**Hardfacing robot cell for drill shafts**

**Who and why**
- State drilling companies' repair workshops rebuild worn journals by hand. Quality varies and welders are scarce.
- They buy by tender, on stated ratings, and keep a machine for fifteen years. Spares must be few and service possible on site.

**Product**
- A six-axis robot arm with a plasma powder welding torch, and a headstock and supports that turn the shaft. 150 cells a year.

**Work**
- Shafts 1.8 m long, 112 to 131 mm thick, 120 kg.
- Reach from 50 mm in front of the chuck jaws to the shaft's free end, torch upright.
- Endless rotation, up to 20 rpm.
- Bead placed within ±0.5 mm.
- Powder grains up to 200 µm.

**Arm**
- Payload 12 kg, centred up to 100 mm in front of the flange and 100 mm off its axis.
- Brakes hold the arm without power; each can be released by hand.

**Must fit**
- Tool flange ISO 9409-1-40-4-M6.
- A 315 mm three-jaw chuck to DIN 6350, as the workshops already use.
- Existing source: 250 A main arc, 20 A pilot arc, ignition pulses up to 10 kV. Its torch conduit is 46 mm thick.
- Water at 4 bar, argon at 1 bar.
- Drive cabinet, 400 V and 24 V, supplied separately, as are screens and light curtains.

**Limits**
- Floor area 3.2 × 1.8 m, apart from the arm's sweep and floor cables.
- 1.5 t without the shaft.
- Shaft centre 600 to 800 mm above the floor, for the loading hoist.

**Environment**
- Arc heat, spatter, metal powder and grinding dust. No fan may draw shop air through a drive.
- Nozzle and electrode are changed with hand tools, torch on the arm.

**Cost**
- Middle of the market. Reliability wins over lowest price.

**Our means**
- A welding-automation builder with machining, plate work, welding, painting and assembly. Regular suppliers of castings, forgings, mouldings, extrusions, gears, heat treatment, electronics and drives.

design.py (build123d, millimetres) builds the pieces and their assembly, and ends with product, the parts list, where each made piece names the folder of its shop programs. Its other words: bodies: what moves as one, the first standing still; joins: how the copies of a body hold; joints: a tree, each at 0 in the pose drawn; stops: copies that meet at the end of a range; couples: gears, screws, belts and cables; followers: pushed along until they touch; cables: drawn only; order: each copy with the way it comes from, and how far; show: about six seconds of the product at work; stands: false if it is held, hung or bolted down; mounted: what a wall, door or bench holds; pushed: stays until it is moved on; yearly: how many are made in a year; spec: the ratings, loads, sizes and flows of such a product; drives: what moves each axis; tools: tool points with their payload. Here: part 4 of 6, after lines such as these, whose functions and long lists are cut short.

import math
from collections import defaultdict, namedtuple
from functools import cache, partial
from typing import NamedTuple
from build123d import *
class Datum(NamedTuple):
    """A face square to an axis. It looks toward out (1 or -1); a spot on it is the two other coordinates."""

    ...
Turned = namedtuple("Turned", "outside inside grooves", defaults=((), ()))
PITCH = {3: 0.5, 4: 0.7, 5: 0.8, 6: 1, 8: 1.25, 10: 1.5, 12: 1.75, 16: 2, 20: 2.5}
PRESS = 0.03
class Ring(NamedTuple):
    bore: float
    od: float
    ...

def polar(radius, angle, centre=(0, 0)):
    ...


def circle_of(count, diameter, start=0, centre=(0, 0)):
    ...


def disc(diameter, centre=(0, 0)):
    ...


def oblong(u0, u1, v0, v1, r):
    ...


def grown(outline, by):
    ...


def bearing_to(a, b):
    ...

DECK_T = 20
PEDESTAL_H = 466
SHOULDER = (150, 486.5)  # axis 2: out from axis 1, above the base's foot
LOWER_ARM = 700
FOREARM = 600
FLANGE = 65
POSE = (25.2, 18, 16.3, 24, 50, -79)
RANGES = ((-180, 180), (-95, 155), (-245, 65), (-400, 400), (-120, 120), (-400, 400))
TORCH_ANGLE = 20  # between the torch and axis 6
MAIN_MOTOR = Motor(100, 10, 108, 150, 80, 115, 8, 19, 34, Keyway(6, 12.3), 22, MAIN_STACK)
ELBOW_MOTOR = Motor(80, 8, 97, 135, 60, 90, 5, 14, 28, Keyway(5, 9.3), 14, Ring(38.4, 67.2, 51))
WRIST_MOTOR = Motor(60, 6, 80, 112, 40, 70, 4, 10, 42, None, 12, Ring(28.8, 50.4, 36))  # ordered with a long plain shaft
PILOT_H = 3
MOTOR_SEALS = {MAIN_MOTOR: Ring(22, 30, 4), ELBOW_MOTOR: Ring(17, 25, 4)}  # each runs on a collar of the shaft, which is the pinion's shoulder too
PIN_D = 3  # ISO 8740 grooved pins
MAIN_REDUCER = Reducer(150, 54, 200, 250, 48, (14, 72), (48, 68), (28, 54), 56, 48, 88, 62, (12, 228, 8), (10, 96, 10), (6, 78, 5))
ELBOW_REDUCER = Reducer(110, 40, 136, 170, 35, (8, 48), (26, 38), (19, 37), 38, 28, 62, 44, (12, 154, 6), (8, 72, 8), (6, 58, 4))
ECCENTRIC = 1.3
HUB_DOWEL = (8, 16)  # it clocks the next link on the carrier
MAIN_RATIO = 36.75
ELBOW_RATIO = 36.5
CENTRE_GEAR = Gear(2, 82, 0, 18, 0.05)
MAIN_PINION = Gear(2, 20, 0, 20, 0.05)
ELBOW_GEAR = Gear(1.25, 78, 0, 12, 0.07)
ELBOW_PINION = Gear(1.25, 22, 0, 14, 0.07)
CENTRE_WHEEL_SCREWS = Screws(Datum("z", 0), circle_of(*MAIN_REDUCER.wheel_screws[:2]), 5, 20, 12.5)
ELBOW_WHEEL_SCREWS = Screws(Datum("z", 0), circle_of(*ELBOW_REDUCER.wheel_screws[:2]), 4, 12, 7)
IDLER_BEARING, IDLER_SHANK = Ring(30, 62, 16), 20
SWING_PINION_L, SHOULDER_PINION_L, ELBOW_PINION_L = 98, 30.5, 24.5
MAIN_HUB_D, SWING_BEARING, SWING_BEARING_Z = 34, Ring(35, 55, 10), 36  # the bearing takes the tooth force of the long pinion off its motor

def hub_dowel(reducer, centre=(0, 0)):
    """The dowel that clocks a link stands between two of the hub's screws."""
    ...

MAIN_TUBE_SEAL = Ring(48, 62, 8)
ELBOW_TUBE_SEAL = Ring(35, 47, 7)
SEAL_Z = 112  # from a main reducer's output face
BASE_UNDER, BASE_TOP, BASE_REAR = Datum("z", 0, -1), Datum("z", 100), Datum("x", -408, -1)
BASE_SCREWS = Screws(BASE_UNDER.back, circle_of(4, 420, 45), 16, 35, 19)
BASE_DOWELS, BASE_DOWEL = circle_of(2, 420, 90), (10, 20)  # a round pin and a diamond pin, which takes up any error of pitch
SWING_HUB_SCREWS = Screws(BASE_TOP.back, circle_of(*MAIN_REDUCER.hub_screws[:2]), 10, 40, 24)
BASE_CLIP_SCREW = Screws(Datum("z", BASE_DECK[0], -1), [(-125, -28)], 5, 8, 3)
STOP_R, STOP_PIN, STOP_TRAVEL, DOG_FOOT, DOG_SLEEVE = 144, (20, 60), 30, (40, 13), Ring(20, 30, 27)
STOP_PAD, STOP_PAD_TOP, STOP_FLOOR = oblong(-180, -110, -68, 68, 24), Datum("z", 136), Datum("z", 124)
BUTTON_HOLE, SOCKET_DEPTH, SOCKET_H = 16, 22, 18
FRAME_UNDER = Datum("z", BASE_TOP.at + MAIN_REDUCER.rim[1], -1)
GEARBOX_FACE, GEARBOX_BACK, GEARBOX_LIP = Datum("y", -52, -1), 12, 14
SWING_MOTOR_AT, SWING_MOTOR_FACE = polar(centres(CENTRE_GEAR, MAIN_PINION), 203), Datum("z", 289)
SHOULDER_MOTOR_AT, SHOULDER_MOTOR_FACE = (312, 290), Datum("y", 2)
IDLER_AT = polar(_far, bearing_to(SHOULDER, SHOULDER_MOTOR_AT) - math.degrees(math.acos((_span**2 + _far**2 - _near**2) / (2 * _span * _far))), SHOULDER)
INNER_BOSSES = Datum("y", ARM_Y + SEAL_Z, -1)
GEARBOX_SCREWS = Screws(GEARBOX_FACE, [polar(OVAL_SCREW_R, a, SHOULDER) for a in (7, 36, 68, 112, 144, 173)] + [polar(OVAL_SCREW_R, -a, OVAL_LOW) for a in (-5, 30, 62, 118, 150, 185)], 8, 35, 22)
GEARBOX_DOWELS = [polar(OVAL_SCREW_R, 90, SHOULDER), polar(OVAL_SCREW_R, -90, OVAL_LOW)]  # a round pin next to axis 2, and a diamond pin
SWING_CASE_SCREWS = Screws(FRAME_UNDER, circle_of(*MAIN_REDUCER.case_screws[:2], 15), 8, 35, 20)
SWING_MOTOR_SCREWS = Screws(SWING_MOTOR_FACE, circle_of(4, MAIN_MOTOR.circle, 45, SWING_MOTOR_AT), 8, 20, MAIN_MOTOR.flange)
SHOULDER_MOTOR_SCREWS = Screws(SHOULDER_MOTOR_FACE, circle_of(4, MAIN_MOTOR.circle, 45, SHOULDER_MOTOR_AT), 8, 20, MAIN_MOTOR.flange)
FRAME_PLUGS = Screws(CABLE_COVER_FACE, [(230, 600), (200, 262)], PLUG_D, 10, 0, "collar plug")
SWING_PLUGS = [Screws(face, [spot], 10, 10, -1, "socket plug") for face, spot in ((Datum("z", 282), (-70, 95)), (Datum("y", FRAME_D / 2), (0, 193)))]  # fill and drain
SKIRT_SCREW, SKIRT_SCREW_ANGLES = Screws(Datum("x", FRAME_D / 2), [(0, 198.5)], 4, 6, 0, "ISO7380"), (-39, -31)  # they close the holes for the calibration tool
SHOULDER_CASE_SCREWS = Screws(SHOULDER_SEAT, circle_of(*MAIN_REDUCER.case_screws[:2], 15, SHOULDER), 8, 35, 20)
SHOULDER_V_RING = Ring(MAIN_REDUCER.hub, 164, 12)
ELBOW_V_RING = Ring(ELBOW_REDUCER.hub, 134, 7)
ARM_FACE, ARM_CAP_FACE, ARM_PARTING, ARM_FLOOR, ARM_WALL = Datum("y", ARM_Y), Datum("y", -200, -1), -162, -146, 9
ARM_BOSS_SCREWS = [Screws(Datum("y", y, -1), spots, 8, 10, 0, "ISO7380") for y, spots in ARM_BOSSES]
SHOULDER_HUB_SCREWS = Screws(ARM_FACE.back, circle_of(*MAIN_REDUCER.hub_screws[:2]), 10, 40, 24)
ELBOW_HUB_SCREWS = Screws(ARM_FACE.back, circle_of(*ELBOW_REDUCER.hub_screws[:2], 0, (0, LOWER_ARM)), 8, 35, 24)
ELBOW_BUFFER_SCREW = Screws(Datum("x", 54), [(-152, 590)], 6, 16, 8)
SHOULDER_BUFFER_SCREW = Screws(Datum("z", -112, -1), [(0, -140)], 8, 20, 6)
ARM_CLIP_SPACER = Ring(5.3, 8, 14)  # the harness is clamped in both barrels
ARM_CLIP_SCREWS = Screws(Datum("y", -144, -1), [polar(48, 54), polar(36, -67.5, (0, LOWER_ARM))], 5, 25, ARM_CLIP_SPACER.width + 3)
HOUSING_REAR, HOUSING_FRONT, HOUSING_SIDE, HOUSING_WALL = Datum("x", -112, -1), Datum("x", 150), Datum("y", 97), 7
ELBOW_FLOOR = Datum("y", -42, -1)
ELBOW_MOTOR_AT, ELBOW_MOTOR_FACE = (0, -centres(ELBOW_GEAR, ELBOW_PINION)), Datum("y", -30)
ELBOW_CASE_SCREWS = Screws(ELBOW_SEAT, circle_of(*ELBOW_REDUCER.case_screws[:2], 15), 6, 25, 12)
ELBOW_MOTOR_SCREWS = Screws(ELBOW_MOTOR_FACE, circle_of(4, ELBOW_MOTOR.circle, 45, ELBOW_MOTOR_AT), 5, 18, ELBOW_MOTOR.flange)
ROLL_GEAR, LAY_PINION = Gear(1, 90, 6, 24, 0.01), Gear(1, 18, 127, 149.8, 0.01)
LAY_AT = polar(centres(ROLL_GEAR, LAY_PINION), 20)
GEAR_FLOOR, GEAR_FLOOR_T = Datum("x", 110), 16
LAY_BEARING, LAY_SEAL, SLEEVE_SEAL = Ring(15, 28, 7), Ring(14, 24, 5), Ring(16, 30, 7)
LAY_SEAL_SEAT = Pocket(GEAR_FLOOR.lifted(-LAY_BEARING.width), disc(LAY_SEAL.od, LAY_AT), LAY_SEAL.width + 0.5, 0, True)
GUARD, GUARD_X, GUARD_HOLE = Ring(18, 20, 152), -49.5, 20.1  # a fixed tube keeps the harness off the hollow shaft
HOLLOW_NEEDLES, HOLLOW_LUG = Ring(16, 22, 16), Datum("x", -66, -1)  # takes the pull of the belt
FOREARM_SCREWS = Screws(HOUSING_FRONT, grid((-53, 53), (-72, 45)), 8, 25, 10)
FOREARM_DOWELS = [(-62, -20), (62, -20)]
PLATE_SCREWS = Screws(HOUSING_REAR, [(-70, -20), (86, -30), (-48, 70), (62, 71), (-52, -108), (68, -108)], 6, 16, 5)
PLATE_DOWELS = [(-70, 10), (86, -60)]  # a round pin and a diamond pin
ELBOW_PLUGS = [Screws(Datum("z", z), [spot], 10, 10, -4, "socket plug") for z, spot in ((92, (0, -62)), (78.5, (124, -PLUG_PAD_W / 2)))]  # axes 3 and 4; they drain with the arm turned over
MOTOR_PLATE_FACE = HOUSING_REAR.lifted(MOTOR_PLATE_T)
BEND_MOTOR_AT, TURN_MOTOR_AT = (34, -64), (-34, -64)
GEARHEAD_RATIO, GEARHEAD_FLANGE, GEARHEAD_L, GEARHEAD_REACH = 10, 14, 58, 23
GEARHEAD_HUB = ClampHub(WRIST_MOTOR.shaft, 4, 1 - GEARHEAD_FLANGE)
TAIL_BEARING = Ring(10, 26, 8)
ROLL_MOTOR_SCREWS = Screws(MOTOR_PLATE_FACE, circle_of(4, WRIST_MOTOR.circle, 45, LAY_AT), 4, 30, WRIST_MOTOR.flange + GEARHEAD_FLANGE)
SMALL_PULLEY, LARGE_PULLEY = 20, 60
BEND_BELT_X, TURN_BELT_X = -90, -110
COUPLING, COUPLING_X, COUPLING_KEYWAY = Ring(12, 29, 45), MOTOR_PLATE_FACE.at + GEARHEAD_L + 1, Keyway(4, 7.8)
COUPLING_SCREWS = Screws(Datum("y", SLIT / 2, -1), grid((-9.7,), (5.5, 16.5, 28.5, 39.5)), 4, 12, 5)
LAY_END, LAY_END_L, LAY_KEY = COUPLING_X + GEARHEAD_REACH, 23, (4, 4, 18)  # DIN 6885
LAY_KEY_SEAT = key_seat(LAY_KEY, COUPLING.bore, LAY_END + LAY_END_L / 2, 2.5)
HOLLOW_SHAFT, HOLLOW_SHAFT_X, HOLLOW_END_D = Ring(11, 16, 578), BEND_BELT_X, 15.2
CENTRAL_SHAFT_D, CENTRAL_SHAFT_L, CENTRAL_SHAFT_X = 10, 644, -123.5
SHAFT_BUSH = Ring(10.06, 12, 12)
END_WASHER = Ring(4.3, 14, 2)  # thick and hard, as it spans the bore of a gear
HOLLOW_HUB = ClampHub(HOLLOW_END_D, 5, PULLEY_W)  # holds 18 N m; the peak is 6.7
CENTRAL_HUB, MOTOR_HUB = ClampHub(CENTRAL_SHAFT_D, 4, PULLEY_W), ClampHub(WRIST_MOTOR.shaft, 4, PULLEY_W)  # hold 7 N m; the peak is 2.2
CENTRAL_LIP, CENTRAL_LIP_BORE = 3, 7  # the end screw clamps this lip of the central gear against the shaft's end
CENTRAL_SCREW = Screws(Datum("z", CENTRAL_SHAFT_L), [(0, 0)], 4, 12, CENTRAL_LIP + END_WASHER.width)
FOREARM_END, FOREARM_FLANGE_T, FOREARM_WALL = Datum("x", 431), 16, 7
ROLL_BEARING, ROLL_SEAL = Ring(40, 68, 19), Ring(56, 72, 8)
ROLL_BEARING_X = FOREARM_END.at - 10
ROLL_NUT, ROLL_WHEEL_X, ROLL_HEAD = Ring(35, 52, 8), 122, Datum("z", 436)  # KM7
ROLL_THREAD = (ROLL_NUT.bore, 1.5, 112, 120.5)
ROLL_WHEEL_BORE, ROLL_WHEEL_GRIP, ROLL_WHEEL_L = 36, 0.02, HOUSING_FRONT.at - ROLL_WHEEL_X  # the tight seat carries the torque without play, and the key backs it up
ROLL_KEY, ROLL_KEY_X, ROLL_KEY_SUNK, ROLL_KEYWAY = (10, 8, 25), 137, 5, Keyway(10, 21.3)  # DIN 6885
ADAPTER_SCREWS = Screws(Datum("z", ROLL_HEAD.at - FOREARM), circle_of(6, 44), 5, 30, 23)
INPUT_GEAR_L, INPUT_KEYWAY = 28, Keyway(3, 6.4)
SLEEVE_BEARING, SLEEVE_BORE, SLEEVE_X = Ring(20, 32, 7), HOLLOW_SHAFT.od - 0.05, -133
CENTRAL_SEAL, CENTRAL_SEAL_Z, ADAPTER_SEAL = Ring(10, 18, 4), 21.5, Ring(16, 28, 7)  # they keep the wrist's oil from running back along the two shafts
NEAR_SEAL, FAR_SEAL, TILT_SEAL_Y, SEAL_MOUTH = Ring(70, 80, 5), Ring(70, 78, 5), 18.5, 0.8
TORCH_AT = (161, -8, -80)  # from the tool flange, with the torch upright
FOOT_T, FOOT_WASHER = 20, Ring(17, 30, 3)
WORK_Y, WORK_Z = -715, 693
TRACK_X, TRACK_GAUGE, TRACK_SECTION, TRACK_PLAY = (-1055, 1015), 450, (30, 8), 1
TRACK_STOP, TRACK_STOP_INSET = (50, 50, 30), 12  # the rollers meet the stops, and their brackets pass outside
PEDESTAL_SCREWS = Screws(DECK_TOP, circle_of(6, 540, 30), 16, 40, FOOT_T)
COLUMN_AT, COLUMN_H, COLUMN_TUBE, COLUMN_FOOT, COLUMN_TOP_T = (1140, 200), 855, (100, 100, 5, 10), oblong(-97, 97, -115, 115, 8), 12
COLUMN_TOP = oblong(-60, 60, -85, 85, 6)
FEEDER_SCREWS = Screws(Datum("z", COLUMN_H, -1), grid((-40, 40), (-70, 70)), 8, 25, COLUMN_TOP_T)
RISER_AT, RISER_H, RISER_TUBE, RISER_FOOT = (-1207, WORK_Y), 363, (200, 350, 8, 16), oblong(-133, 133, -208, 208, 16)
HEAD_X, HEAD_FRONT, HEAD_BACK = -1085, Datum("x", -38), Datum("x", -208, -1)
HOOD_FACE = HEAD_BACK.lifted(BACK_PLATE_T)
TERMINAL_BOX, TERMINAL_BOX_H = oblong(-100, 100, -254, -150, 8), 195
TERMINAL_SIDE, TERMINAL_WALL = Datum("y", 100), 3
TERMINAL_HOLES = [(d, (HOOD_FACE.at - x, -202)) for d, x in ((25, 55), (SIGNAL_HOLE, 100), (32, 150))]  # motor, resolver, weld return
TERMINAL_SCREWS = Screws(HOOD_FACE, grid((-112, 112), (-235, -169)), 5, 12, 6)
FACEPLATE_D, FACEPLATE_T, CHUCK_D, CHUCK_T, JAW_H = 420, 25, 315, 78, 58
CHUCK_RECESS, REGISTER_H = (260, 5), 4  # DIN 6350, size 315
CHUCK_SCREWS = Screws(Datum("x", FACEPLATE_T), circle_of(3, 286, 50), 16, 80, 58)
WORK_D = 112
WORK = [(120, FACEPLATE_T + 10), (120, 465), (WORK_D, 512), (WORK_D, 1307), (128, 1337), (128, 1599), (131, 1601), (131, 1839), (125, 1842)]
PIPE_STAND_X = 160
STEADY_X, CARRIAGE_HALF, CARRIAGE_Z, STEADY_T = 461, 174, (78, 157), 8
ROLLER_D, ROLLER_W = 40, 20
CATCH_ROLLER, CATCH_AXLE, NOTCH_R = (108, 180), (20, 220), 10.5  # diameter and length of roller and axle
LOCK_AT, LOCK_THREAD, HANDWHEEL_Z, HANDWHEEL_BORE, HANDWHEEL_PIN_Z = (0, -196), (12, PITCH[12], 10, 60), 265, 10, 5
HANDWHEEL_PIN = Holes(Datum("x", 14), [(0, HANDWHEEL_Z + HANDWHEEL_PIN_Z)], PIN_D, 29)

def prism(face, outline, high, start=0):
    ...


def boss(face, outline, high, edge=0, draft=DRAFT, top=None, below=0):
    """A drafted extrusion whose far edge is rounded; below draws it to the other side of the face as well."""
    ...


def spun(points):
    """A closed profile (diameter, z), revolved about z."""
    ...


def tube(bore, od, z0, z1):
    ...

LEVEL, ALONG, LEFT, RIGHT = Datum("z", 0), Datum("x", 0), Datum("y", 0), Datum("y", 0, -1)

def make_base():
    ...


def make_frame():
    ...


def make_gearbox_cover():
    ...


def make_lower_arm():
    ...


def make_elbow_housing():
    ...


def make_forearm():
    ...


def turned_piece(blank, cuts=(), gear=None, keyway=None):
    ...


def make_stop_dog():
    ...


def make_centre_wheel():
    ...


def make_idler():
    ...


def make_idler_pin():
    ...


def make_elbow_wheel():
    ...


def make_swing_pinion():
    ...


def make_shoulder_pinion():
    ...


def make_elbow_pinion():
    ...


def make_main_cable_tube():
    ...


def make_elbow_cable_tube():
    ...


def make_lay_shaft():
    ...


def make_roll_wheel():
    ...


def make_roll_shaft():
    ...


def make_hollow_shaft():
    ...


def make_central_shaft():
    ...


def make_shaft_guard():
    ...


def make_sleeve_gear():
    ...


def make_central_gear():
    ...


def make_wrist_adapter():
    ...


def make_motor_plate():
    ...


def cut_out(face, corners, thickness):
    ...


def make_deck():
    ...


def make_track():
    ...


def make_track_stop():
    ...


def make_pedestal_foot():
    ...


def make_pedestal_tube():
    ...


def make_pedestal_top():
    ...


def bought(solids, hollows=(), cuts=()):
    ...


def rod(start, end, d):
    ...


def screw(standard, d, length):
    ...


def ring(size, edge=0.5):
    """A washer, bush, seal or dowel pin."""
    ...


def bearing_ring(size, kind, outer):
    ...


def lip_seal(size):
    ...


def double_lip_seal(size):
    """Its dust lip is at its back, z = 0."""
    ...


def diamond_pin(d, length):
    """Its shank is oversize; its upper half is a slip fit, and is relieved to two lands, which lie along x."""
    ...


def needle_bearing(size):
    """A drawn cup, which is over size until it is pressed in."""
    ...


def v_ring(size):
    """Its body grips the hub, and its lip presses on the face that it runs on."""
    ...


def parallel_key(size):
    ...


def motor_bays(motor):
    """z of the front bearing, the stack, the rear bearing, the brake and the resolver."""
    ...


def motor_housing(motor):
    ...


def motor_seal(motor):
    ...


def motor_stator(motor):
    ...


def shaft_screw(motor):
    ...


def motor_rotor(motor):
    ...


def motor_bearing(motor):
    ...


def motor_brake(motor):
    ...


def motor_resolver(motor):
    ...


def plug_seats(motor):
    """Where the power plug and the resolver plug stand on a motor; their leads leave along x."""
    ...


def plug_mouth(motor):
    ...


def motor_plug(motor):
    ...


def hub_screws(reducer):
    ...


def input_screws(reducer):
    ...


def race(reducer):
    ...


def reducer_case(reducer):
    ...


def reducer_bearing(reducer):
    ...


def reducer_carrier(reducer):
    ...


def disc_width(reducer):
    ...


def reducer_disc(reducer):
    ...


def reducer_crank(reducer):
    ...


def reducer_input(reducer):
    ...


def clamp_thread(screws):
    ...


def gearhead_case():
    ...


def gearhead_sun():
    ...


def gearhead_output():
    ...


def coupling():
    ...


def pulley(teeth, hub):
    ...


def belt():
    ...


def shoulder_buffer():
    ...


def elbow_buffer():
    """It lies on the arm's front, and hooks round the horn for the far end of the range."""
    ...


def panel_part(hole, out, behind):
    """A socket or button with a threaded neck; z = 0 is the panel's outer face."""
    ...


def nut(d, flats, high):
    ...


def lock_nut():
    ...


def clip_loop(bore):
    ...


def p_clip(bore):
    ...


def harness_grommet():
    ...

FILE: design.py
def terminal_box():
    ears = prism(HOOD_FACE, oblong(-122, 122, -246, -158, 8), TERMINAL_SCREWS.grip)
    lid = prism(RIGHT, oblong(HOOD_FACE.at - TERMINAL_BOX_H + 6, HOOD_FACE.at - 14, -246, -158, 6), 104, 99)
    holes = [prism(TERMINAL_SIDE, disc(d, spot), 1, -TERMINAL_WALL - 1) for d, spot in TERMINAL_HOLES]
    lid_screws = [boss(RIGHT.lifted(103), disc(8, (HOOD_FACE.at - 135, z)), 3.5, 1.5) for z in (-240, -164)]
    return bought([ears, prism(HOOD_FACE, TERMINAL_BOX, TERMINAL_BOX_H), lid, *lid_screws], [prism(HOOD_FACE, grown(TERMINAL_BOX, -TERMINAL_WALL), TERMINAL_BOX_H - TERMINAL_WALL), *holes], [TERMINAL_SCREWS.clearance()])


JAW_ANGLES = (110, 230, 350)


def chuck_body():
    face = CHUCK_SCREWS.face
    body = face.seat() * spun([(0, 0), (CHUCK_D, 0), (CHUCK_D, CHUCK_T - 4), (CHUCK_D - 8, CHUCK_T), (0, CHUCK_T)])
    slots = [face.seat(turn=angle) * prism(LEVEL, oblong(40, 170, -25, 25, 1), CHUCK_T, CHUCK_T - 20) for angle in JAW_ANGLES]
    sockets = [face.seat(turn=angle + 75) * rod((CHUCK_D / 2 - 16, 0, 38), (CHUCK_D / 2 + 1, 0, 38), 26) for angle in JAW_ANGLES]
    grease_hole = face.seat(turn=JAW_ANGLES[0] + 63) * rod((CHUCK_D / 2 - 6, 0, 62), (CHUCK_D / 2 + 1, 0, 62), 8)
    return bought([body], [prism(face, disc(125), CHUCK_T), prism(face, disc(CHUCK_RECESS[0]), CHUCK_RECESS[1]), *slots, *sockets, grease_hole], [CHUCK_SCREWS.clearance(22)])


def chuck_jaw():
    grip, top = WORK[0][0] / 2, CHUCK_T + JAW_H
    corners = [(grip + 4, CHUCK_T - 20), (158, CHUCK_T - 20), (158, top - 36), (128, top - 36), (128, top - 18), (98, top - 18), (98, top), (grip, top), (grip, CHUCK_T + 2), (grip + 4, CHUCK_T + 2)]
    return bought([cut_out(LEFT.lifted(-25), corners, 50)], [prism(LEVEL, disc(18, (x, 0)), z, z - 8) for x, z in ((80, top), (143, top - 36))])


def drill_shaft():
    return turned_piece(Turned(WORK, [(57, WORK[0][1]), (57, WORK[-1][1])]))


STAND_LEGS = (195, 315, 75)


def stand_frame():
    legs = [rod((*polar(14, angle), 285), (*polar(178, angle), 2), 27) for angle in STAND_LEGS]
    ties = [rod((0, 0, 32), (*polar(160, angle), 32), 7) for angle in STAND_LEGS]
    return bought([tube(0, 44, 16, 380), tube(0, 60, 372, 382), tube(0, 38, 380, 495), rod((0, 0, 377), (-48, 0, 377), 8), rod((-44, 0, 392), (-44, 0, 320), 7), *legs, *ties], [tube(0, 500, -30, 0), tube(0, 28, 400, 495)])


def stand_handle():
    ends = [(*polar(118, angle), 508) for angle in (-20, 160)]
    return bought([tube(0, 46, 495, 518), rod(*ends, 15), *[Pos(end) * Solid.make_sphere(12) for end in ends]], [tube(0, 28, 490, 520)])


def stand_head():
    roller, spread = 60, 55
    z = WORK_Z - math.sqrt(((WORK_D + roller) / 2 + 0.03) ** 2 - spread**2)
    rollers = [rod((-x, y, z), (x, y, z), d) for y in (-spread, spread) for x, d in ((9, roller), (24, 16))]
    return bought([tube(0, 28, 420, z - 24), *[prism(ALONG, [(0, z - 26, 14), (y, z, 13)], 16, -16) for y in (-spread, spread)], *rollers])


def feeder_body():
    top = Datum("z", COLUMN_H)
    drive = [rod((40, -30, COLUMN_H + 85), (x, -30, COLUMN_H + 85), d) for x, d in ((165, 105), (250, 72), (285, 54))]
    fittings = [rod((x, -79, COLUMN_H + z), (x, -80 - long, COLUMN_H + z), d) for x, z, d, long in ((-12, 30, 18, 12), (-12, 66, 10, 14), (-12, 138, 8, 4), (8, 142, 8, 4))]
    return bought([prism(top, COLUMN_TOP, 16), prism(top, oblong(-52, 52, -80, 170, 10), 150, 15), *drive, *fittings], cuts=[FEEDER_SCREWS.tapped()])


def feeder_hopper():
    shell = spun([(0, 0), (90, 0), (160, 14), (160, 92), (152, 96), (152, 325), (166, 325), (166, 350, 6), (22, 356), (22, 410), (0, 410)])
    return bought([shell], [spun([(0, 0), (8, 0), (140, 90), (140, 335), (0, 335)]), prism(RIGHT, [(0, 120, 20), (0, 295, 20)], 90, 72)])


def track_roller():
    return bought([spun([(0, -ROLLER_W - 1), (ROLLER_D, -ROLLER_W - 1), (ROLLER_D, -1), (24, -1), (24, 0), (12, 0), (12, 22), (0, 22)])])


def catch_roller():
    return bought([rod((-long / 2, 0, 0), (long / 2, 0, 0), d) for d, long in (CATCH_ROLLER, CATCH_AXLE)])


def handwheel():
    spokes = [prism(LEVEL, [(0, 0, 7), (*spot, 4)], 19, 12) for spot in circle_of(3, 82, 30)]
    return bought([tube(0, 28, 0, 20), *spokes, spun([(86, 9), (100, 9, 6), (100, 23, 6), (72, 23, 6), (72, 9, 6)])], [tube(0, HANDWHEEL_BORE, 0, 20)], [HANDWHEEL_PIN._replace(spots=[(0, HANDWHEEL_PIN_Z)])])



ON_DECK = Pos(0, 0, DECK_T)
ON_BASE = ON_DECK * Pos(0, 0, PEDESTAL_H) * Rot(0, 0, -90)
ON_FRAME = ON_BASE * Rot(0, 0, POSE[0])
ON_ARM = ON_FRAME * Pos(SHOULDER[0], 0, SHOULDER[1]) * Rot(0, POSE[1], 0)
ON_ELBOW = ON_ARM * Pos(0, 0, LOWER_ARM) * Rot(0, POSE[2], 0)
ON_ROLL = ON_ELBOW * Rot(POSE[3], 0, 0)
ON_FORK = ON_ROLL * Pos(FOREARM, 0, 0)
ON_TILT = ON_FORK * Rot(0, POSE[4], 0)
ON_FLANGE = ON_TILT * Rot(POSE[5], 0, 0)
ON_TOOL = ON_FLANGE * Pos(FLANGE, 0, 0) * Rot(0, TORCH_ANGLE - 90, 0)
ON_TORCH = ON_TOOL * Pos(TORCH_AT)
ON_HEAD = ON_DECK * Pos(HEAD_X, WORK_Y, WORK_Z)
ON_RISER, ON_COLUMN = ON_DECK * Pos(RISER_AT), ON_DECK * Pos(COLUMN_AT)
ON_STEADY, ON_STAND = ON_DECK * Pos(STEADY_X, WORK_Y), ON_DECK * Pos(PIPE_STAND_X, WORK_Y)
FLIP = Rot(180, 0, 0)

# ---------------------------------------------------------------- the parts list, in the order of assembly

# Cap screws are of class 12.9. Threads are locked and sealed, bearing rings retained, and the faces of gearboxes, motors
# and covers gasketed with anaerobic compounds, which are not listed as joins
WHITE, RED, BLACK = "#ece7dc paint", "#c8201c paint", "#3a3a3c paint"
IRON, CAST_ALUMINIUM, ALUMINIUM, MILD_STEEL = "ductile iron", "aluminium A356", "aluminium 6061-T6", "mild steel S235"
GEAR_STEEL, SHAFT_STEEL, CARBON_STEEL, GROUND_STOCK = "case-hardening steel 16MnCr5", "alloy steel 42CrMo4", "steel C45", "hardened shaft steel"
LAMINATE, SHIM_STEEL = "phenolic laminate", "spring steel"
PIECES, SHAPES, PLACES, BODIES = {}, {}, defaultdict(list), defaultdict(list, cell=[])
JOINS, JOINTS, COUPLES, DRIVES = [], [], [], []
BENCHES = [[]]  # the steps of the product, and of each group that is being built aside


def up(place):
    return [round(v, 7) for v in Plane(place).z_dir]


def point(place, *offset):
    return [round(v, 4) for v in (place * Pos(*offset)).position] if offset else [round(v, 4) for v in place.position]


def made(name, make, material, finish, **more):
    PIECES[name], SHAPES[name] = {"folder": name.lower().replace(" ", "_"), "material": material, "finish": finish, **more}, make
    return name


def buy(name, make, what, material="steel", finish="steel", grams=None, **more):
    PIECES[name], SHAPES[name] = {"bought": what, "material": material, "finish": finish, **({"grams": round(grams)} if grams else {}), **more}, make
    return name


def thread(size, male):
    d, pitch, z0, z1 = size
    return {"male": male, "d": d, "pitch": pitch, "from": [0, 0, z0], "to": [0, 0, z1]}


def taps(holes):
    return [{"male": False, "d": holes.tap, "pitch": PITCH[holes.tap], "from": list(holes.face.point(spot)), "to": list(holes.face.point(spot, -holes.thread))} for spot in holes.spots]


def place(name, body, *places):
    """Gives copies of a piece their places on a body; returns their names."""
    names = [f"{name}-{len(PLACES[name]) + k + 1}" for k in range(len(places))]
    PLACES[name] += places
    BODIES[body] += names
    return names


def put(copies, side=None, travel=60):
    """One step: the copies come from where the z axis of side points."""
    BENCHES[-1].append({"put": copies, **({"from": up(side), "travel": travel} if side else {})})
    return copies


def fit(name, body, at, side=None, travel=60, **joins):
    """Places one copy and puts it in; press=..., weld=... name what it is joined to."""
    [copy] = put(place(name, body, at), side, travel)
    JOINS.extend([copy, other, how] for how, others in joins.items() for other in ([others] if isinstance(others, str) else others))
    return copy


def aside():
    BENCHES.append([])


def bring(group, side=None, travel=200):
    steps = BENCHES.pop()
    BENCHES[-1].append({"group": group, "steps": steps})
    put(["@" + group], side, travel)


def by_way_of(*moves):
    """Gives the last step several straight moves (side, travel), from its place outward."""
    BENCHES[-1][-1] = {"put": BENCHES[-1][-1]["put"], "path": [[round(travel * v, 4) for v in up(side)] for side, travel in moves]}


def fasten(screws, body, frame, travel=0):
    size = f"M{screws.d}x{screws.length}"
    name = {"ISO4762": "Cap screw", "ISO7380": "Button screw", "ISO10642": "Countersunk screw", "ISO4026": "Set screw", "socket plug": "Socket plug", "collar plug": "Oil plug"}[screws.standard] + " " + size
    SHAPES[name], PIECES[name] = lambda: screw(screws.standard, screws.d, screws.length), {"bought": f"{screws.standard} {size}", "finish": "zinc steel"}
    if sealing := {"socket plug": "sealant on its thread", "collar plug": "captive sealing ring"}.get(screws.standard):
        buy(name, SHAPES[name], f"stainless screw plug {size} with {sealing}", "stainless steel 304", threads=[thread((screws.d, PITCH[screws.d], 0, -screws.length), True)])
    return put(place(name, body, *[frame * screws.face.seat(spot, screws.grip) for spot in screws.spots]), frame * screws.face.seat(), travel or screws.length + 40)


def dowel(d, length, face, spots, body, frame, into):
    name = f"Dowel {d}x{length}"
    SHAPES[name], PIECES[name] = lambda: ring(Ring(0, d, length)), {"bought": f"ISO2338 {d}x{length}"}
    pins = put(place(name, body, *[frame * face.seat(spot, -length / 2) for spot in spots]), frame * face.seat(), 40)
    JOINS.extend([pin, into, "press"] for pin in pins)


def diamond(d, length, face, spot, pivot, body, frame, into):
    """Its lands lie across the line to the pivot, a round pin or a spigot, so that it takes up the error of pitch."""
    name = "Diamond pin" if (d, length) == BASE_DOWEL else f"Diamond pin {d}x{length}"
    buy(name, partial(diamond_pin, d, length), f"diamond-head dowel pin {d} x {length}, hardened and ground")
    fit(name, body, frame * face.seat(spot, -length / 2, bearing_to(pivot, spot) + 90), frame * face.seat(), 40, press=into)


def locating_pins(d, length, face, spots, body, frame, into):
    """A round pin at the first spot, a diamond pin at the second."""
    dowel(d, length, face, spots[:1], body, frame, into)
    diamond(d, length, face, spots[1], spots[0], body, frame, into)


def cross_pins(holes, body, frame, into):
    for hole in holes:
        length, mouth = hole.depth - 1, frame * hole.face.seat(hole.spots[0])
        name = buy(f"Grooved pin {PIN_D}x{length}", partial(ring, Ring(0, PIN_D + PRESS, length), 0.3), f"grooved pin ISO 8740, {PIN_D} x {length}", "stainless steel 303")
        fit(name, body, mouth * FLIP, mouth, 40, press=into)


def bearing(name, code, size, at, side, travel, shaft, housing, kind="ball", cup_first=False):
    """Both rings of a bearing; shaft and housing are (body, copy). With cup_first, the cone is left for a later step."""
    what = {"ball": "ball bearing", "taper": "matched tapered roller bearing", "double": "double-row angular contact ball bearing", "angular": "angular contact ball bearing"}[kind] + f" {code}, {size.bore} x {size.od} x {size.width}"
    rings = []
    for outer, (body, seat) in enumerate((shaft, housing)):
        rings += place(buy(f"{name} {('inner', 'outer')[outer]} ring", partial(bearing_ring, size, kind, outer), what, "bearing steel", "ground steel"), body, at)
        JOINS.append([rings[-1], seat, "press"])
    put(rings[1:] if cup_first else rings, side, travel)
    return rings[0]


def seal(name, size, body, at, side, travel, housing):
    fit(buy(name, partial(lip_seal, size), "rotary shaft seal {} x {} x {}, type A, nbr".format(*size), "rubber NBR", "black rubber"), body, at, side, travel, press=housing)


def tilt_seal(name, size, at, side, travel, housing):
    fit(buy(name, partial(double_lip_seal, size), "rotary shaft seal {} x {} x {}, type AS, fkm".format(*size), "rubber FKM", "black rubber"), "fork", at * Pos(0, 0, TILT_SEAL_Y), side, travel, press=housing)


def washer(size, body, at, kind="plain"):
    fit(buy(f"Washer {size.od}", partial(ring, size, 0), "{} washer {} x {} x {}".format(kind, *size), finish="zinc steel"), body, at, at, 90)


def bolt_down(screws, frame):
    for spot in screws.spots:
        washer(FOOT_WASHER, "cell", frame * screws.face.seat(spot, screws.grip))
    fasten(screws._replace(grip=screws.grip + FOOT_WASHER.width), "cell", frame)


def through_wall(name, what, hole, seats, wall, out=SOCKET_H, finish="nickel", shape=panel_part):
    """Sockets or buttons, each with its nut behind the wall."""
    buy(name, partial(shape, hole, out, SOCKET_DEPTH), what, "brass", finish, hole, threads=[thread((hole, 1, 0, -12), True)])
    buy(f"{name} nut", partial(nut, hole, hole + 3, 3), f"panel nut M{hole} x 1", "brass", "nickel", threads=[thread((hole, 1, 0, 3), False)])
    put(place(name, "cell", *seats), seats[0])
    put(place(f"{name} nut", "cell", *[seat * Pos(0, 0, -wall) * FLIP for seat in seats]), seats[0] * FLIP)


def harness_clip(bore, screws, turned, body, frame):
    """Screws a clip down; returns the middle of its loop, with x along the cables."""
    at = frame * screws.face.seat(screws.spots[0], turn=turned)
    fit(buy(f"Harness clip {bore}", partial(p_clip, bore), f"rubber-lined cable clamp {bore}, one screw M5", finish="zinc steel", grams=bore), body, at, at, 100)
    fasten(screws, body, frame, 100)
    return at * Pos(0, *clip_loop(bore))


def hinge(name, on, moves, at, limits=None):
    JOINTS.append({"name": name, "type": "hinge", "on": on, "moves": moves, "at": point(at), "axis": up(at), **({"range": list(limits)} if limits else {})})


def follows(body, on, at, drive, ratio, between, **more):
    """A shaft that turns with another joint; its hinge has the name of its body."""
    hinge(body, on, body, at)
    COUPLES.append({"follows": body, "drive": drive, **({"ratio": ratio} if ratio else {}), "between": between, **more})


def meshed(driver, driver_at, turned, gear, at):
    """How far a gear is turned so that its teeth stand in the gaps of another."""
    line = bearing_to(driver_at, at)
    return line + 180 + (180 - (turned - line) * driver.teeth) / gear.teeth


MOTORS = {  # name, rating; grams of housing, stator, rotor, a bearing, brake, resolver, a plug
    MAIN_MOTOR: ("Main motor", "2.5 kW 400 V 6 A, 5.4 N m, 4500 rpm", (1140, 2330, 1720, 50, 680, 270, 95)),
    ELBOW_MOTOR: ("Elbow motor", "1 kW 400 V 2.6 A, 2.4 N m, 4000 rpm", (820, 1130, 600, 20, 440, 240, 30)),
    WRIST_MOTOR: ("Wrist motor", "0.5 kW 400 V 1.4 A, 1.1 N m, 4500 rpm", (400, 470, 230, 5, 250, 90, 20)),
}

def servo(motor, body, rotor_body, at, rotor_at):
    """Lays a servo motor on the bench; returns its stator, its rotor and the mouths of its two plugs."""
    name, rating, grams = MOTORS[motor]
    what = f"AC servo motor {rating}, with 24 V spring brake, resolver, PTC thermal protector and keyed plugs" + ", oil-tight with fkm shaft seal" * (motor in MOTOR_SEALS)

    def part(word, make, material, finish, **more):
        return buy(f"{name} {word}", partial(make, motor), what, material, finish, next(weights), **more)

    bays, weights = motor_bays(motor), iter(grams)
    copies = place(part("housing", motor_housing, "aluminium", WHITE), body, at)
    copies += place(part("stator", motor_stator, "steel", "copper"), body, at)
    copies += place(part("rotor", motor_rotor, "steel", "steel", **({"threads": taps(shaft_screw(motor).tapped())} if motor.key else {})), rotor_body, rotor_at)
    copies += place(part("bearing", motor_bearing, "bearing steel", "ground steel"), body, *[at * Pos(0, 0, bays[k][0]) for k in (0, 2)])
    copies += place(part("brake", motor_brake, "steel", "blackened steel"), body, at)
    copies += place(part("resolver", motor_resolver, "steel", "brass"), body, at)
    copies += place(part("plug", motor_plug, "zinc", "#d8d6cf paint"), body, *[at * seat for seat in plug_seats(motor)])
    if motor in MOTOR_SEALS:  # its lip faces the oil
        copies += place(buy(f"{name} seal", partial(motor_seal, motor), what, "rubber FKM", "black rubber", 3), body, at * Pos(0, 0, MOTOR_SEALS[motor].width - PILOT_H) * FLIP)
    put(copies)
    return copies[1], copies[2], [at * seat * Pos(plug_mouth(motor)) for seat in plug_seats(motor)]


def geared_servo(axis, motor, body, frame, face, spot, sockets, pinion, length, turned, borne_by=None):
    """A motor with its pinion, built aside and pushed into its pilot; a long pinion has a bearing of its own in borne_by."""
    rotor_body, shaft = f"{axis} rotor", frame * face.seat(spot, turn=turned)
    aside()
    stator, rotor, plugs = servo(motor, body, rotor_body, frame * face.seat(spot) * Rot(0, 0, sockets), shaft)
    on_pinion = shaft * Pos(0, 0, -PILOT_H - 1 - length)
    if borne_by:
        aside()
    gear = fit(pinion, rotor_body, on_pinion, None if borne_by else shaft * FLIP, 40)  # slid on over the key, so no force goes through the motor's bearings
    if borne_by:
        bearing("Swing bearing", "6907-2RS", SWING_BEARING, on_pinion * Pos(0, 0, SWING_BEARING_Z), shaft, 80, (rotor_body, gear), (body, borne_by))
        bring(f"{axis} pinion", shaft * FLIP, 40)
    washer(Ring(shaft_screw(motor).d + 0.4, motor.shaft + 5, 2), rotor_body, shaft * shaft_screw(motor).face.seat(lift=0.5))
    fasten(shaft_screw(motor), rotor_body, shaft)
    bring(f"{axis} motor", shaft, 260)
    return stator, rotor, plugs, gear


REDUCERS = {  # name, rating; grams of case, carrier, input, a bearing, a disc, a crank; the wheel and tube that it takes
    MAIN_REDUCER: ("Main reducer", f"size 100, {MAIN_RATIO} to 1, 980 N m", (5500, 5600, 560, 900, 1600, 260), made("Centre wheel", make_centre_wheel, GEAR_STEEL, "steel"), CENTRE_WHEEL_SCREWS, made("Main cable tube", make_main_cable_tube, CARBON_STEEL, "steel")),
    ELBOW_REDUCER: ("Elbow reducer", f"size 27, {ELBOW_RATIO} to 1, 265 N m", (2050, 1900, 270, 85, 380, 70), made("Elbow wheel", make_elbow_wheel, GEAR_STEEL, "steel"), ELBOW_WHEEL_SCREWS, made("Elbow cable tube", make_elbow_cable_tube, CARBON_STEEL, "steel")),
}


def cycloidal(axis, reducer, case_body, output_body, at, clocked=True):
    """Begins a group: a reducer with its cable tube and centre wheel. Returns its carrier, its input and the wheel."""
    name, rating, grams, wheel, wheel_screws, cable_tube = REDUCERS[reducer]
    (case_at, output_at), weights = at, iter(grams)

    def part(word, make, finish="steel", **more):
        return buy(f"{name} {word}", partial(make, reducer), f"hollow cycloidal reducer {rating}, with main bearings and output seal", "steel", finish, next(weights), **more)

    aside()
    copies = place(part("case", reducer_case, WHITE), case_body, case_at)
    copies += place(part("carrier", reducer_carrier, threads=taps(hub_screws(reducer).tapped())), output_body, output_at)
    copies += place(part("input", reducer_input, threads=taps(input_screws(reducer).tapped())), f"{axis} input", case_at)
    copies += place(part("bearing", reducer_bearing, "ground steel"), case_body, *[case_at * Pos(0, 0, z) for z in (reducer.discs[0] - race(reducer).width, reducer.discs[1])])
    copies += place(part("disc", reducer_disc, "blackened steel"), output_body, output_at * Pos(ECCENTRIC, 0, 0), output_at * Pos(-ECCENTRIC, 0, disc_width(reducer)))
    copies += place(part("crank", reducer_crank), output_body, *[output_at * Pos(spot) for spot in circle_of(3, 2 * reducer.cranks)])
    put(copies)
    fit(cable_tube, output_body, output_at, output_at * FLIP, 140, press=copies[1])
    if clocked:
        dowel(*HUB_DOWEL, LEVEL.back, [hub_dowel(reducer)], output_body, output_at, copies[1])
    on_input = case_at * Pos(0, 0, reducer.wheel_z)
    wheel = fit(wheel, f"{axis} input", on_input, on_input)
    fasten(wheel_screws, f"{axis} input", on_input)
    return copies[1], copies[2], wheel


def arm_axis(number, on, moves, at):
    hinge(f"axis {number}", on, moves, at, [round(end - POSE[number - 1], 1) for end in RANGES[number - 1]])


def drive(joint, motor, rated, peak, speed, **more):
    DRIVES.append({"joint": joint, "by": list(motor[:2]), "rated": rated, "peak": peak, "speed": speed, "brake": True, **more})


def welded_stand(name, frame, foot, upright_tube, top, top_at=None, top_finish=RED):
    """Begins a group: a foot, a hollow section and a top plate."""
    aside()
    below = fit(made(f"{name} foot", foot, MILD_STEEL, RED), "cell", frame)
    below = fit(made(f"{name} tube", upright_tube, MILD_STEEL, RED), "cell", frame, frame, weld=below)
    fit(made(f"{name} top", top, MILD_STEEL, top_finish), "cell", top_at or frame, frame, weld=below)


# Axes 1 to 3 have cushioned stops 2 to 4 degrees past both ends of their ranges. The wrist ends on the controller's limits
arm_axis(1, "cell", "frame", ON_FRAME)
arm_axis(2, "frame", "lower arm", ON_ARM * ARM_FACE.seat())
arm_axis(3, "lower arm", "upper arm", ON_ELBOW * ARM_FACE.seat())
arm_axis(4, "upper arm", "fork", ON_ELBOW * FOREARM_END.seat())
arm_axis(5, "fork", "tilt", ON_FORK * LEFT.seat())
arm_axis(6, "tilt", "flange", ON_TILT * ALONG.seat())
hinge("spindle", "cell", "spindle", ON_HEAD * ALONG.seat())  # endless: a journal is faced in one unbroken helix
MAIN_STAGE = -CENTRE_GEAR.teeth / MAIN_PINION.teeth

# Deck and stands
deck = fit(made("Deck", make_deck, MILD_STEEL, "#8d8a88 paint"), "cell", ON_DECK)
for way in (-1, 1):  # stitch welded on their inner sides, and the near track's seams are ground flush for the lock's shoe
    at = ON_DECK * Pos(0, WORK_Y - TRACK_PLAY + way * TRACK_GAUGE / 2)  # locked, the carriage lies against the near track, and so under the work
    fit(made("Track", make_track, MILD_STEEL, BLACK), "cell", at, ON_DECK, weld=deck)
    fit(made("Track stop", make_track_stop, MILD_STEEL, BLACK), "cell", at * Pos(TRACK_X[1], -way * TRACK_STOP_INSET), ON_DECK, weld=deck)
welded_stand("Pedestal", ON_DECK, make_pedestal_foot, make_pedestal_tube, make_pedestal_top, ON_BASE, "#2a2626 paint")
bring("pedestal", ON_DECK)
bolt_down(PEDESTAL_SCREWS, ON_DECK)
locating_pins(*BASE_DOWEL, BASE_SCREWS.face, BASE_DOWELS, "cell", ON_BASE, "Pedestal top-1")

# Axis 1
aside()
BELOW = ON_BASE * FLIP
frame_copy = fit(made("Frame", make_frame, IRON, WHITE), "frame", ON_FRAME)
seal("Main tube seal", MAIN_TUBE_SEAL, "frame", ON_FRAME * BASE_TOP.seat(lift=SEAL_Z + MAIN_TUBE_SEAL.width) * FLIP, BELOW, 80, frame_copy)
carrier, sun, wheel = cycloidal("swing", MAIN_REDUCER, "frame", "cell", (ON_FRAME * BASE_TOP.seat(), ON_BASE * BASE_TOP.seat()))
bring("swing reducer", BELOW, 100)
fasten(SWING_CASE_SCREWS, "frame", ON_FRAME)
stop_pin = fit(buy("Stop pin", partial(ring, Ring(0, STOP_PIN[0] + PRESS, STOP_PIN[1]), 1), "hardened dowel pin ISO 8734, {} x {}".format(*STOP_PIN)), "frame", ON_FRAME * FRAME_UNDER.seat((STOP_R, 0), -STOP_PIN[1] / 2), BELOW, press=frame_copy)
aside()
base = fit(made("Base", make_base, IRON, WHITE), "cell", ON_BASE)
ON_DOG = ON_BASE * STOP_FLOOR.seat((-STOP_R, 0))
stop_dog = fit(made("Stop dog", make_stop_dog, SHAFT_STEEL, "blackened steel"), "stop dog", ON_DOG, ON_BASE)
dog_sleeve = fit(buy("Stop sleeve", partial(ring, DOG_SLEEVE._replace(bore=DOG_SLEEVE.bore - 0.4)), "polyurethane buffer sleeve {} x {} x {}".format(*DOG_SLEEVE), "TPU", "#d9b56a plastic"), "stop dog", ON_DOG * Pos(0, 0, DOG_FOOT[1]), ON_BASE, press=stop_dog)
bring("base", BELOW, 100)
JOINTS.append({"name": "stop dog", "type": "slide", "on": "cell", "moves": "stop dog", "at": point(ON_DOG, 0, 0, 6), "axis": up(ON_BASE * LEFT.seat()), "range": [-STOP_TRAVEL, STOP_TRAVEL]})
fasten(SWING_HUB_SCREWS, "cell", ON_BASE)
IN_BASE_CLIP = harness_clip(38, BASE_CLIP_SCREW, 0, "cell", ON_BASE)
bring("turntable", ON_BASE)
fasten(BASE_SCREWS, "cell", ON_BASE)
motor_1 = geared_servo("swing", MAIN_MOTOR, "frame", ON_FRAME, SWING_MOTOR_FACE, SWING_MOTOR_AT, 90, made("Swing pinion", make_swing_pinion, GEAR_STEEL, "steel"), SWING_PINION_L, meshed(CENTRE_GEAR, (0, 0), 0, MAIN_PINION, SWING_MOTOR_AT), frame_copy)
fasten(SWING_MOTOR_SCREWS, "frame", ON_FRAME)
for plug in SWING_PLUGS:
    fasten(plug, "frame", ON_FRAME)
for angle in SKIRT_SCREW_ANGLES:
    fasten(SKIRT_SCREW, "frame", ON_FRAME * Rot(0, 0, angle))
follows("swing input", "frame", ON_FRAME * FRAME_UNDER.back.seat(), "axis 1", -MAIN_RATIO, [sun, carrier], unit=True)
follows("swing rotor", "frame", ON_FRAME * SWING_MOTOR_FACE.seat(SWING_MOTOR_AT), "swing input", MAIN_STAGE, [motor_1[3], wheel])
drive("axis 1", motor_1, 690, 1900, 175)

# Axis 2
OUTSIDE, INSIDE = ON_FRAME * RIGHT.seat(), ON_FRAME * LEFT.seat()
seal("Main tube seal", MAIN_TUBE_SEAL, "frame", ON_FRAME * INNER_BOSSES.seat(SHOULDER, -MAIN_TUBE_SEAL.width), OUTSIDE, 200, frame_copy)
IDLER_TURN = meshed(CENTRE_GEAR, SHOULDER, 0, CENTRE_GEAR, IDLER_AT)
ON_IDLER = ON_FRAME * ARM_FACE.seat(IDLER_AT, MAIN_REDUCER.wheel_z, IDLER_TURN)
aside()
idler = fit(made("Idler", make_idler, GEAR_STEEL, "steel"), "idler", ON_IDLER)
bearing("Idler bearing", "6206", IDLER_BEARING, ON_IDLER, OUTSIDE, 40, ("frame", "Idler pin-1"), ("idler", idler))
bring("idler")
by_way_of((OUTSIDE, 3), (ON_FRAME * Rot(0, -53, 0), 40), (OUTSIDE, 200))
fit(made("Idler pin", make_idler_pin, CARBON_STEEL, "steel"), "frame", ON_IDLER, OUTSIDE, 200, press=frame_copy)
locating_pins(8, 16, GEARBOX_FACE, GEARBOX_DOWELS, "frame", ON_FRAME, frame_copy)
aside()
fit(made("Gearbox cover", make_gearbox_cover, IRON, WHITE), "frame", ON_FRAME)
carrier, sun, wheel = cycloidal("shoulder", MAIN_REDUCER, "frame", "lower arm", (ON_FRAME * ARM_FACE.seat(SHOULDER), ON_ARM * ARM_FACE.seat()))
bring("shoulder reducer", INSIDE, 100)
fasten(SHOULDER_CASE_SCREWS, "frame", ON_FRAME)
bring("gearbox cover", OUTSIDE)
fasten(GEARBOX_SCREWS, "frame", ON_FRAME)
motor_2 = geared_servo("shoulder", MAIN_MOTOR, "frame", ON_FRAME, SHOULDER_MOTOR_FACE, SHOULDER_MOTOR_AT, 180, made("Shoulder pinion", make_shoulder_pinion, GEAR_STEEL, "steel"), SHOULDER_PINION_L, meshed(CENTRE_GEAR, IDLER_AT, IDLER_TURN, MAIN_PINION, SHOULDER_MOTOR_AT))
fasten(SHOULDER_MOTOR_SCREWS, "frame", ON_FRAME)
fasten(FRAME_PLUGS, "frame", ON_FRAME)
follows("shoulder input", "frame", ON_FRAME * LEFT.seat(SHOULDER, -50), "axis 2", MAIN_RATIO, [sun, carrier], unit=True)
follows("idler", "frame", ON_IDLER, "shoulder input", -1, [idler, wheel])
follows("shoulder rotor", "frame", ON_FRAME * LEFT.seat(SHOULDER_MOTOR_AT), "idler", MAIN_STAGE, [motor_2[3], idler])
drive("axis 2", motor_2, 690, 1900, 175)
fit(buy("Shoulder V-ring", partial(v_ring, SHOULDER_V_RING), "V-ring seal 150", "rubber NBR", "black rubber"), "lower arm", ON_ARM * ARM_FACE.seat(lift=2), OUTSIDE, 100, press=carrier)
aside()
fit(made("Lower arm", make_lower_arm, IRON, WHITE), "lower arm", ON_ARM)
for name, make, side, screws, colour in (("Shoulder buffer", shoulder_buffer, ON_ARM * FLIP, SHOULDER_BUFFER_SCREW, "#d9b56a plastic"), ("Elbow buffer", elbow_buffer, INSIDE, ELBOW_BUFFER_SCREW, "black rubber")):
    fit(buy(name, make, f"polyurethane stop buffer cap, one screw M{screws.d}", "TPU", colour), "lower arm", ON_ARM, side, 90)
    fasten(screws, "lower arm", ON_ARM)
for screws in ARM_BOSS_SCREWS:
    fasten(screws, "lower arm", ON_ARM)
bring("lower arm", OUTSIDE)
fasten(SHOULDER_HUB_SCREWS, "lower arm", ON_ARM)

# Axis 3
AHEAD, BEHIND = ON_ROLL * ALONG.seat(), ON_ELBOW * ALONG.back.seat()
aside()
housing = fit(made("Elbow housing", make_elbow_housing, CAST_ALUMINIUM, WHITE), "upper arm", ON_ELBOW)
seal("Elbow tube seal", ELBOW_TUBE_SEAL, "upper arm", ON_ELBOW * ELBOW_FLOOR.seat(lift=-ELBOW_TUBE_SEAL.width), OUTSIDE, 100, housing)
carrier, sun, wheel = cycloidal("elbow", ELBOW_REDUCER, "upper arm", "lower arm", (ON_ELBOW * ARM_FACE.seat(), ON_ARM * ARM_FACE.seat((0, LOWER_ARM))))
bring("elbow reducer", OUTSIDE, 120)
fasten(ELBOW_CASE_SCREWS, "upper arm", ON_ELBOW)
fit(buy("Elbow V-ring", partial(v_ring, ELBOW_V_RING), "V-ring seal 110", "rubber NBR", "black rubber"), "lower arm", ON_ELBOW * ARM_FACE.seat(lift=1), OUTSIDE, press=carrier)
motor_3 = geared_servo("elbow", ELBOW_MOTOR, "upper arm", ON_ELBOW, ELBOW_MOTOR_FACE, ELBOW_MOTOR_AT, 180, made("Elbow pinion", make_elbow_pinion, GEAR_STEEL, "steel"), ELBOW_PINION_L, meshed(ELBOW_GEAR, (0, 0), 0, ELBOW_PINION, ELBOW_MOTOR_AT))
fasten(ELBOW_MOTOR_SCREWS, "upper arm", ON_ELBOW)
for plug in ELBOW_PLUGS:
    fasten(plug, "upper arm", ON_ELBOW)
bring("elbow", INSIDE)
fasten(ELBOW_HUB_SCREWS, "lower arm", ON_ARM)
IN_ARM_CLIPS = []
for spot in ARM_CLIP_SCREWS.spots:
    fit(buy("Clip spacer", partial(ring, ARM_CLIP_SPACER, 0), "spacer sleeve {} x {} x {}".format(*ARM_CLIP_SPACER), finish="zinc steel"), "lower arm", ON_ARM * ARM_CLIP_SCREWS.face.seat(spot), OUTSIDE, 100)
    IN_ARM_CLIPS.append(harness_clip(22, ARM_CLIP_SCREWS._replace(face=ARM_CLIP_SCREWS.face.lifted(ARM_CLIP_SPACER.width), spots=[spot], grip=3), -90, "lower arm", ON_ARM))
follows("elbow input", "upper arm", ON_ELBOW * LEFT.seat(lift=-75), "axis 3", -ELBOW_RATIO, [sun, carrier], unit=True)
follows("elbow rotor", "upper arm", ON_ELBOW * LEFT.seat(ELBOW_MOTOR_AT), "elbow input", -ELBOW_GEAR.teeth / ELBOW_PINION.teeth, [motor_3[3], wheel])
drive("axis 3", motor_3, 260, 660, 175)

# Axis 4
LAY_TURN = meshed(ROLL_GEAR, (0, 0), POSE[3], LAY_PINION, LAY_AT) - 6 * 360 / LAY_PINION.teeth  # the coupling's screws face the side window
ON_LAY = ON_ELBOW * ALONG.seat(LAY_AT, turn=LAY_TURN)
fit(made("Shaft guard", make_shaft_guard, ALUMINIUM, "aluminium"), "upper arm", ON_ELBOW * ALONG.seat(lift=GUARD_X), AHEAD, 220, glue=housing)  # retaining compound; shut in between seal and needle bearing
seal("Hollow shaft seal", SLEEVE_SEAL, "upper arm", ON_ELBOW * GEAR_FLOOR.seat(lift=-SLEEVE_SEAL.width), AHEAD, 80, housing)
seal("Lay shaft seal", LAY_SEAL, "upper arm", ON_ELBOW * LAY_SEAL_SEAT.face.seat(LAY_AT, -LAY_SEAL_SEAT.depth), AHEAD, 80, housing)
aside()
lay_shaft = fit(made("Lay shaft", make_lay_shaft, SHAFT_STEEL, "steel"), "lay shaft", ON_LAY)
bearing("Lay shaft bearing", "6902-2RS", LAY_BEARING, ON_ELBOW * GEAR_FLOOR.seat(LAY_AT, -LAY_BEARING.width), BEHIND, 220, ("lay shaft", lay_shaft), ("upper arm", housing))
bring("lay shaft", AHEAD, 260)
locating_pins(6, 16, HOUSING_FRONT, FOREARM_DOWELS[::-1], "upper arm", ON_ELBOW, housing)  # the round pin stands beside the lay shaft
aside()
forearm = fit(made("Forearm", make_forearm, CAST_ALUMINIUM, WHITE), "upper arm", ON_ELBOW)
ROLL_SEATS = ("fork", "Roll shaft-1"), ("upper arm", forearm), "taper"
bearing("Roll bearing", "32008", ROLL_BEARING, AHEAD * Pos(0, 0, ROLL_BEARING_X) * FLIP, AHEAD, 60, *ROLL_SEATS)
seal("Roll seal", ROLL_SEAL, "upper arm", ON_ELBOW * FOREARM_END.back.seat(), AHEAD, 40, forearm)
roll_shaft = fit(made("Roll shaft", make_roll_shaft, SHAFT_STEEL, "steel", threads=[thread(ROLL_THREAD, True)]), "fork", AHEAD, AHEAD, 340)
bearing("Roll bearing", "32008", ROLL_BEARING, ON_ELBOW * HOUSING_FRONT.seat(), BEHIND, 80, *ROLL_SEATS)
bearing("Lay shaft bearing", "6902-2RS", LAY_BEARING, ON_ELBOW * HOUSING_FRONT.seat(LAY_AT), BEHIND, 60, ("lay shaft", lay_shaft), ("upper arm", forearm))
fit(buy("Roll key", partial(parallel_key, ROLL_KEY), "parallel key DIN 6885 A {} x {} x {}".format(*ROLL_KEY)), "fork", AHEAD * Pos(ROLL_WHEEL_BORE / 2 - ROLL_KEY_SUNK, 0, ROLL_KEY_X), ON_ROLL * LEFT.seat(), 100, press=roll_shaft)
wheel = fit(made("Roll wheel", make_roll_wheel, SHAFT_STEEL, "steel"), "fork", AHEAD * Pos(0, 0, ROLL_WHEEL_X), BEHIND, press=roll_shaft)
fit(buy("Lock nut", lock_nut, "self-locking slotted nut KM7, M35 x 1.5", threads=[thread((*ROLL_THREAD[:2], 0, ROLL_NUT.width), False)]), "fork", AHEAD * Pos(0, 0, ROLL_WHEEL_X - ROLL_NUT.width), BEHIND)
bring("forearm", AHEAD, 80)
fasten(FOREARM_SCREWS, "upper arm", ON_ELBOW)
follows("lay shaft", "upper arm", ON_LAY * Pos(0, 0, GEAR_FLOOR.at), "axis 4", -ROLL_GEAR.teeth / LAY_PINION.teeth, [lay_shaft, wheel])

# The two inner shafts
ON_WRIST = ON_FORK * ALONG.seat()
adapter = fit(made("Wrist adapter", make_wrist_adapter, ALUMINIUM, WHITE), "fork", ON_WRIST, AHEAD)
fasten(ADAPTER_SCREWS, "fork", ON_WRIST)
seal("Adapter seal", ADAPTER_SEAL, "fork", ON_WRIST * Pos(0, 0, SLEEVE_X - 9), AHEAD, 60, adapter)
ON_HOLLOW, ON_CENTRAL = AHEAD * Pos(0, 0, HOLLOW_SHAFT_X), AHEAD * Pos(0, 0, CENTRAL_SHAFT_X)
fit(buy("Hollow shaft needle bearing", partial(needle_bearing, HOLLOW_NEEDLES), "sealed drawn cup needle bearing HK1616-2RS, 16 x 22 x 16", "bearing steel"), "upper arm", ON_ELBOW * HOLLOW_LUG.back.seat(), BEHIND, 80, press=housing)
aside()
hollow_shaft = fit(made("Hollow shaft", make_hollow_shaft, GROUND_STOCK, "ground steel"), "hollow shaft", ON_HOLLOW)
for z, side in ((0, BEHIND), (HOLLOW_SHAFT.width - SHAFT_BUSH.width, AHEAD)):
    fit(buy("Shaft bush", partial(ring, SHAFT_BUSH, 0.3), "wrapped bush 10 x 12 x 12, PTFE lined", "bronze", "bronze"), "hollow shaft", ON_HOLLOW * Pos(0, 0, z), side, press=hollow_shaft)
sleeve_gear = fit(made("Sleeve gear", make_sleeve_gear, SHAFT_STEEL, "steel"), "hollow shaft", ON_WRIST * Pos(0, 0, SLEEVE_X), AHEAD, press=hollow_shaft)
bearing("Sleeve bearing", "6804-2RS", SLEEVE_BEARING, ON_WRIST * Pos(0, 0, SLEEVE_X + 1), BEHIND, 600, ("hollow shaft", sleeve_gear), ("fork", adapter))
central_shaft = fit(made("Central shaft", make_central_shaft, GROUND_STOCK, "ground steel"), "central shaft", ON_CENTRAL, AHEAD, 660)
seal("Central shaft seal", CENTRAL_SEAL, "hollow shaft", ON_WRIST * Pos(0, 0, SLEEVE_X + CENTRAL_SEAL_Z), AHEAD, 60, sleeve_gear)  # back first, up the shaft's cone
central_gear = fit(made("Central gear", make_central_gear, SHAFT_STEEL, "steel"), "central shaft", ON_CENTRAL * CENTRAL_SCREW.face.seat(lift=CENTRAL_LIP - INPUT_GEAR_L), AHEAD, press=central_shaft)
washer(END_WASHER, "central shaft", ON_CENTRAL * CENTRAL_SCREW.face.seat(lift=CENTRAL_LIP), "hardened")
fasten(CENTRAL_SCREW, "central shaft", ON_CENTRAL)
bring("inner shafts", AHEAD, 660)


def fit_pulley(name, teeth, hub, body, at, side, shaft):
    what = f"steel toothed pulley {teeth}-3M-09 with slit clamp hub, bored to {hub.bore}"
    copy = fit(buy(name, partial(pulley, teeth, hub), what, finish="blackened steel", threads=taps(clamp_thread(hub.screws))), body, at, side, 70, clamp=shaft)
    fasten(hub.screws, body, at, 120)
    return copy


def hang_belt(spot, belt_x):
    """The slack loop goes over its flanged pulley before the motor plate closes the housing."""
    loop = place(buy("Timing belt", belt, "timing belt GT3 3M, 9 wide, 270 long", "rubber", "black rubber"), "upper arm", ON_ELBOW * ALONG.seat(lift=belt_x + 1, turn=bearing_to((0, 0), spot)))
    BENCHES[-1].append({"put": loop, "in_place": "threaded"})
    return loop[0]

# The wrist's motors and belts
fit(buy("Lay shaft key", partial(parallel_key, LAY_KEY), "parallel key DIN 6885 A {} x {} x {}".format(*LAY_KEY)), "lay shaft", ON_LAY * Pos(LAY_KEY_SEAT.face.at - LAY_KEY_SEAT.depth, 0, LAY_END + LAY_END_L / 2), press=lay_shaft)
by_way_of((ON_LAY * ALONG.seat(), 4), (BEHIND, 120))
ON_COUPLING = ON_LAY * Pos(0, 0, COUPLING_X)
lay_coupling = fit(buy("Lay shaft coupling", coupling, "rigid clamp coupling {} x {} x {}, with keyway".format(*COUPLING), finish="blackened steel", threads=taps(clamp_thread(COUPLING_SCREWS))), "lay shaft", ON_COUPLING, BEHIND, 120, clamp=lay_shaft)
bend_pulley = fit_pulley("Hollow shaft pulley", LARGE_PULLEY, HOLLOW_HUB, "hollow shaft", ON_ELBOW * ALONG.seat(lift=BEND_BELT_X, turn=90), BEHIND, hollow_shaft)
turn_pulley = fit_pulley("Central shaft pulley", LARGE_PULLEY, CENTRAL_HUB, "central shaft", ON_ELBOW * ALONG.seat(lift=TURN_BELT_X, turn=90), BEHIND, central_shaft)
bend_loop, turn_loop = hang_belt(BEND_MOTOR_AT, BEND_BELT_X), hang_belt(TURN_MOTOR_AT, TURN_BELT_X)
locating_pins(6, 16, HOUSING_REAR, PLATE_DOWELS, "upper arm", ON_ELBOW, housing)
motor_plate = fit(made("Motor plate", make_motor_plate, ALUMINIUM, WHITE), "upper arm", ON_ELBOW, BEHIND)
fasten(PLATE_SCREWS, "upper arm", ON_ELBOW)
fit(buy("Harness grommet", harness_grommet, "slit cable grommet 54 x 26 with strain relief, for a bundle of 21", "rubber NBR", "black rubber"), "upper arm", ON_ELBOW, BEHIND, snap=motor_plate)
bearing("Tail bearing", "6000-2RS", TAIL_BEARING, ON_ELBOW * MOTOR_PLATE_FACE.seat(lift=-TAIL_BEARING.width - 1), BEHIND, 40, ("central shaft", central_shaft), ("upper arm", motor_plate))  # a push fit on the ground bar
ON_GEARHEAD, ON_GEARHEAD_OUTPUT = (ON_ELBOW * MOTOR_PLATE_FACE.seat(LAY_AT, GEARHEAD_FLANGE, turned) for turned in (0, LAY_TURN))
GEARHEAD = f"planetary gearbox 40, {GEARHEAD_RATIO} to 1, 20 N m peak, clamp hub in, keyed shaft {COUPLING.bore} out"
_, sun, output = put(
    place(buy("Gearhead case", gearhead_case, GEARHEAD, finish="blackened steel", grams=380), "upper arm", ON_GEARHEAD)
    + place(buy("Gearhead input", gearhead_sun, GEARHEAD, grams=140, threads=taps(clamp_thread(GEARHEAD_HUB.screws))), "roll rotor", ON_GEARHEAD)
    + place(buy("Gearhead output", gearhead_output, GEARHEAD, grams=85), "lay shaft", ON_GEARHEAD_OUTPUT),
    BEHIND, 100,
)
fasten(COUPLING_SCREWS, "lay shaft", ON_COUPLING, 80)
aside()
motor_4 = servo(WRIST_MOTOR, "upper arm", "roll rotor", ON_GEARHEAD * Rot(0, 0, 90), ON_GEARHEAD)
bring("roll motor", BEHIND, 80)
JOINS += [[sun, motor_4[1], "clamp"], [lay_coupling, output, "clamp"]]
fasten(ROLL_MOTOR_SCREWS, "upper arm", ON_ELBOW)
fasten(GEARHEAD_HUB.screws, "roll rotor", ON_GEARHEAD)
follows("roll rotor", "upper arm", ON_GEARHEAD * FLIP, "lay shaft", GEARHEAD_RATIO, [sun, output], unit=True)
drive("axis 4", motor_4, 48, 95, 360)  # the peak is what the gearhead bears
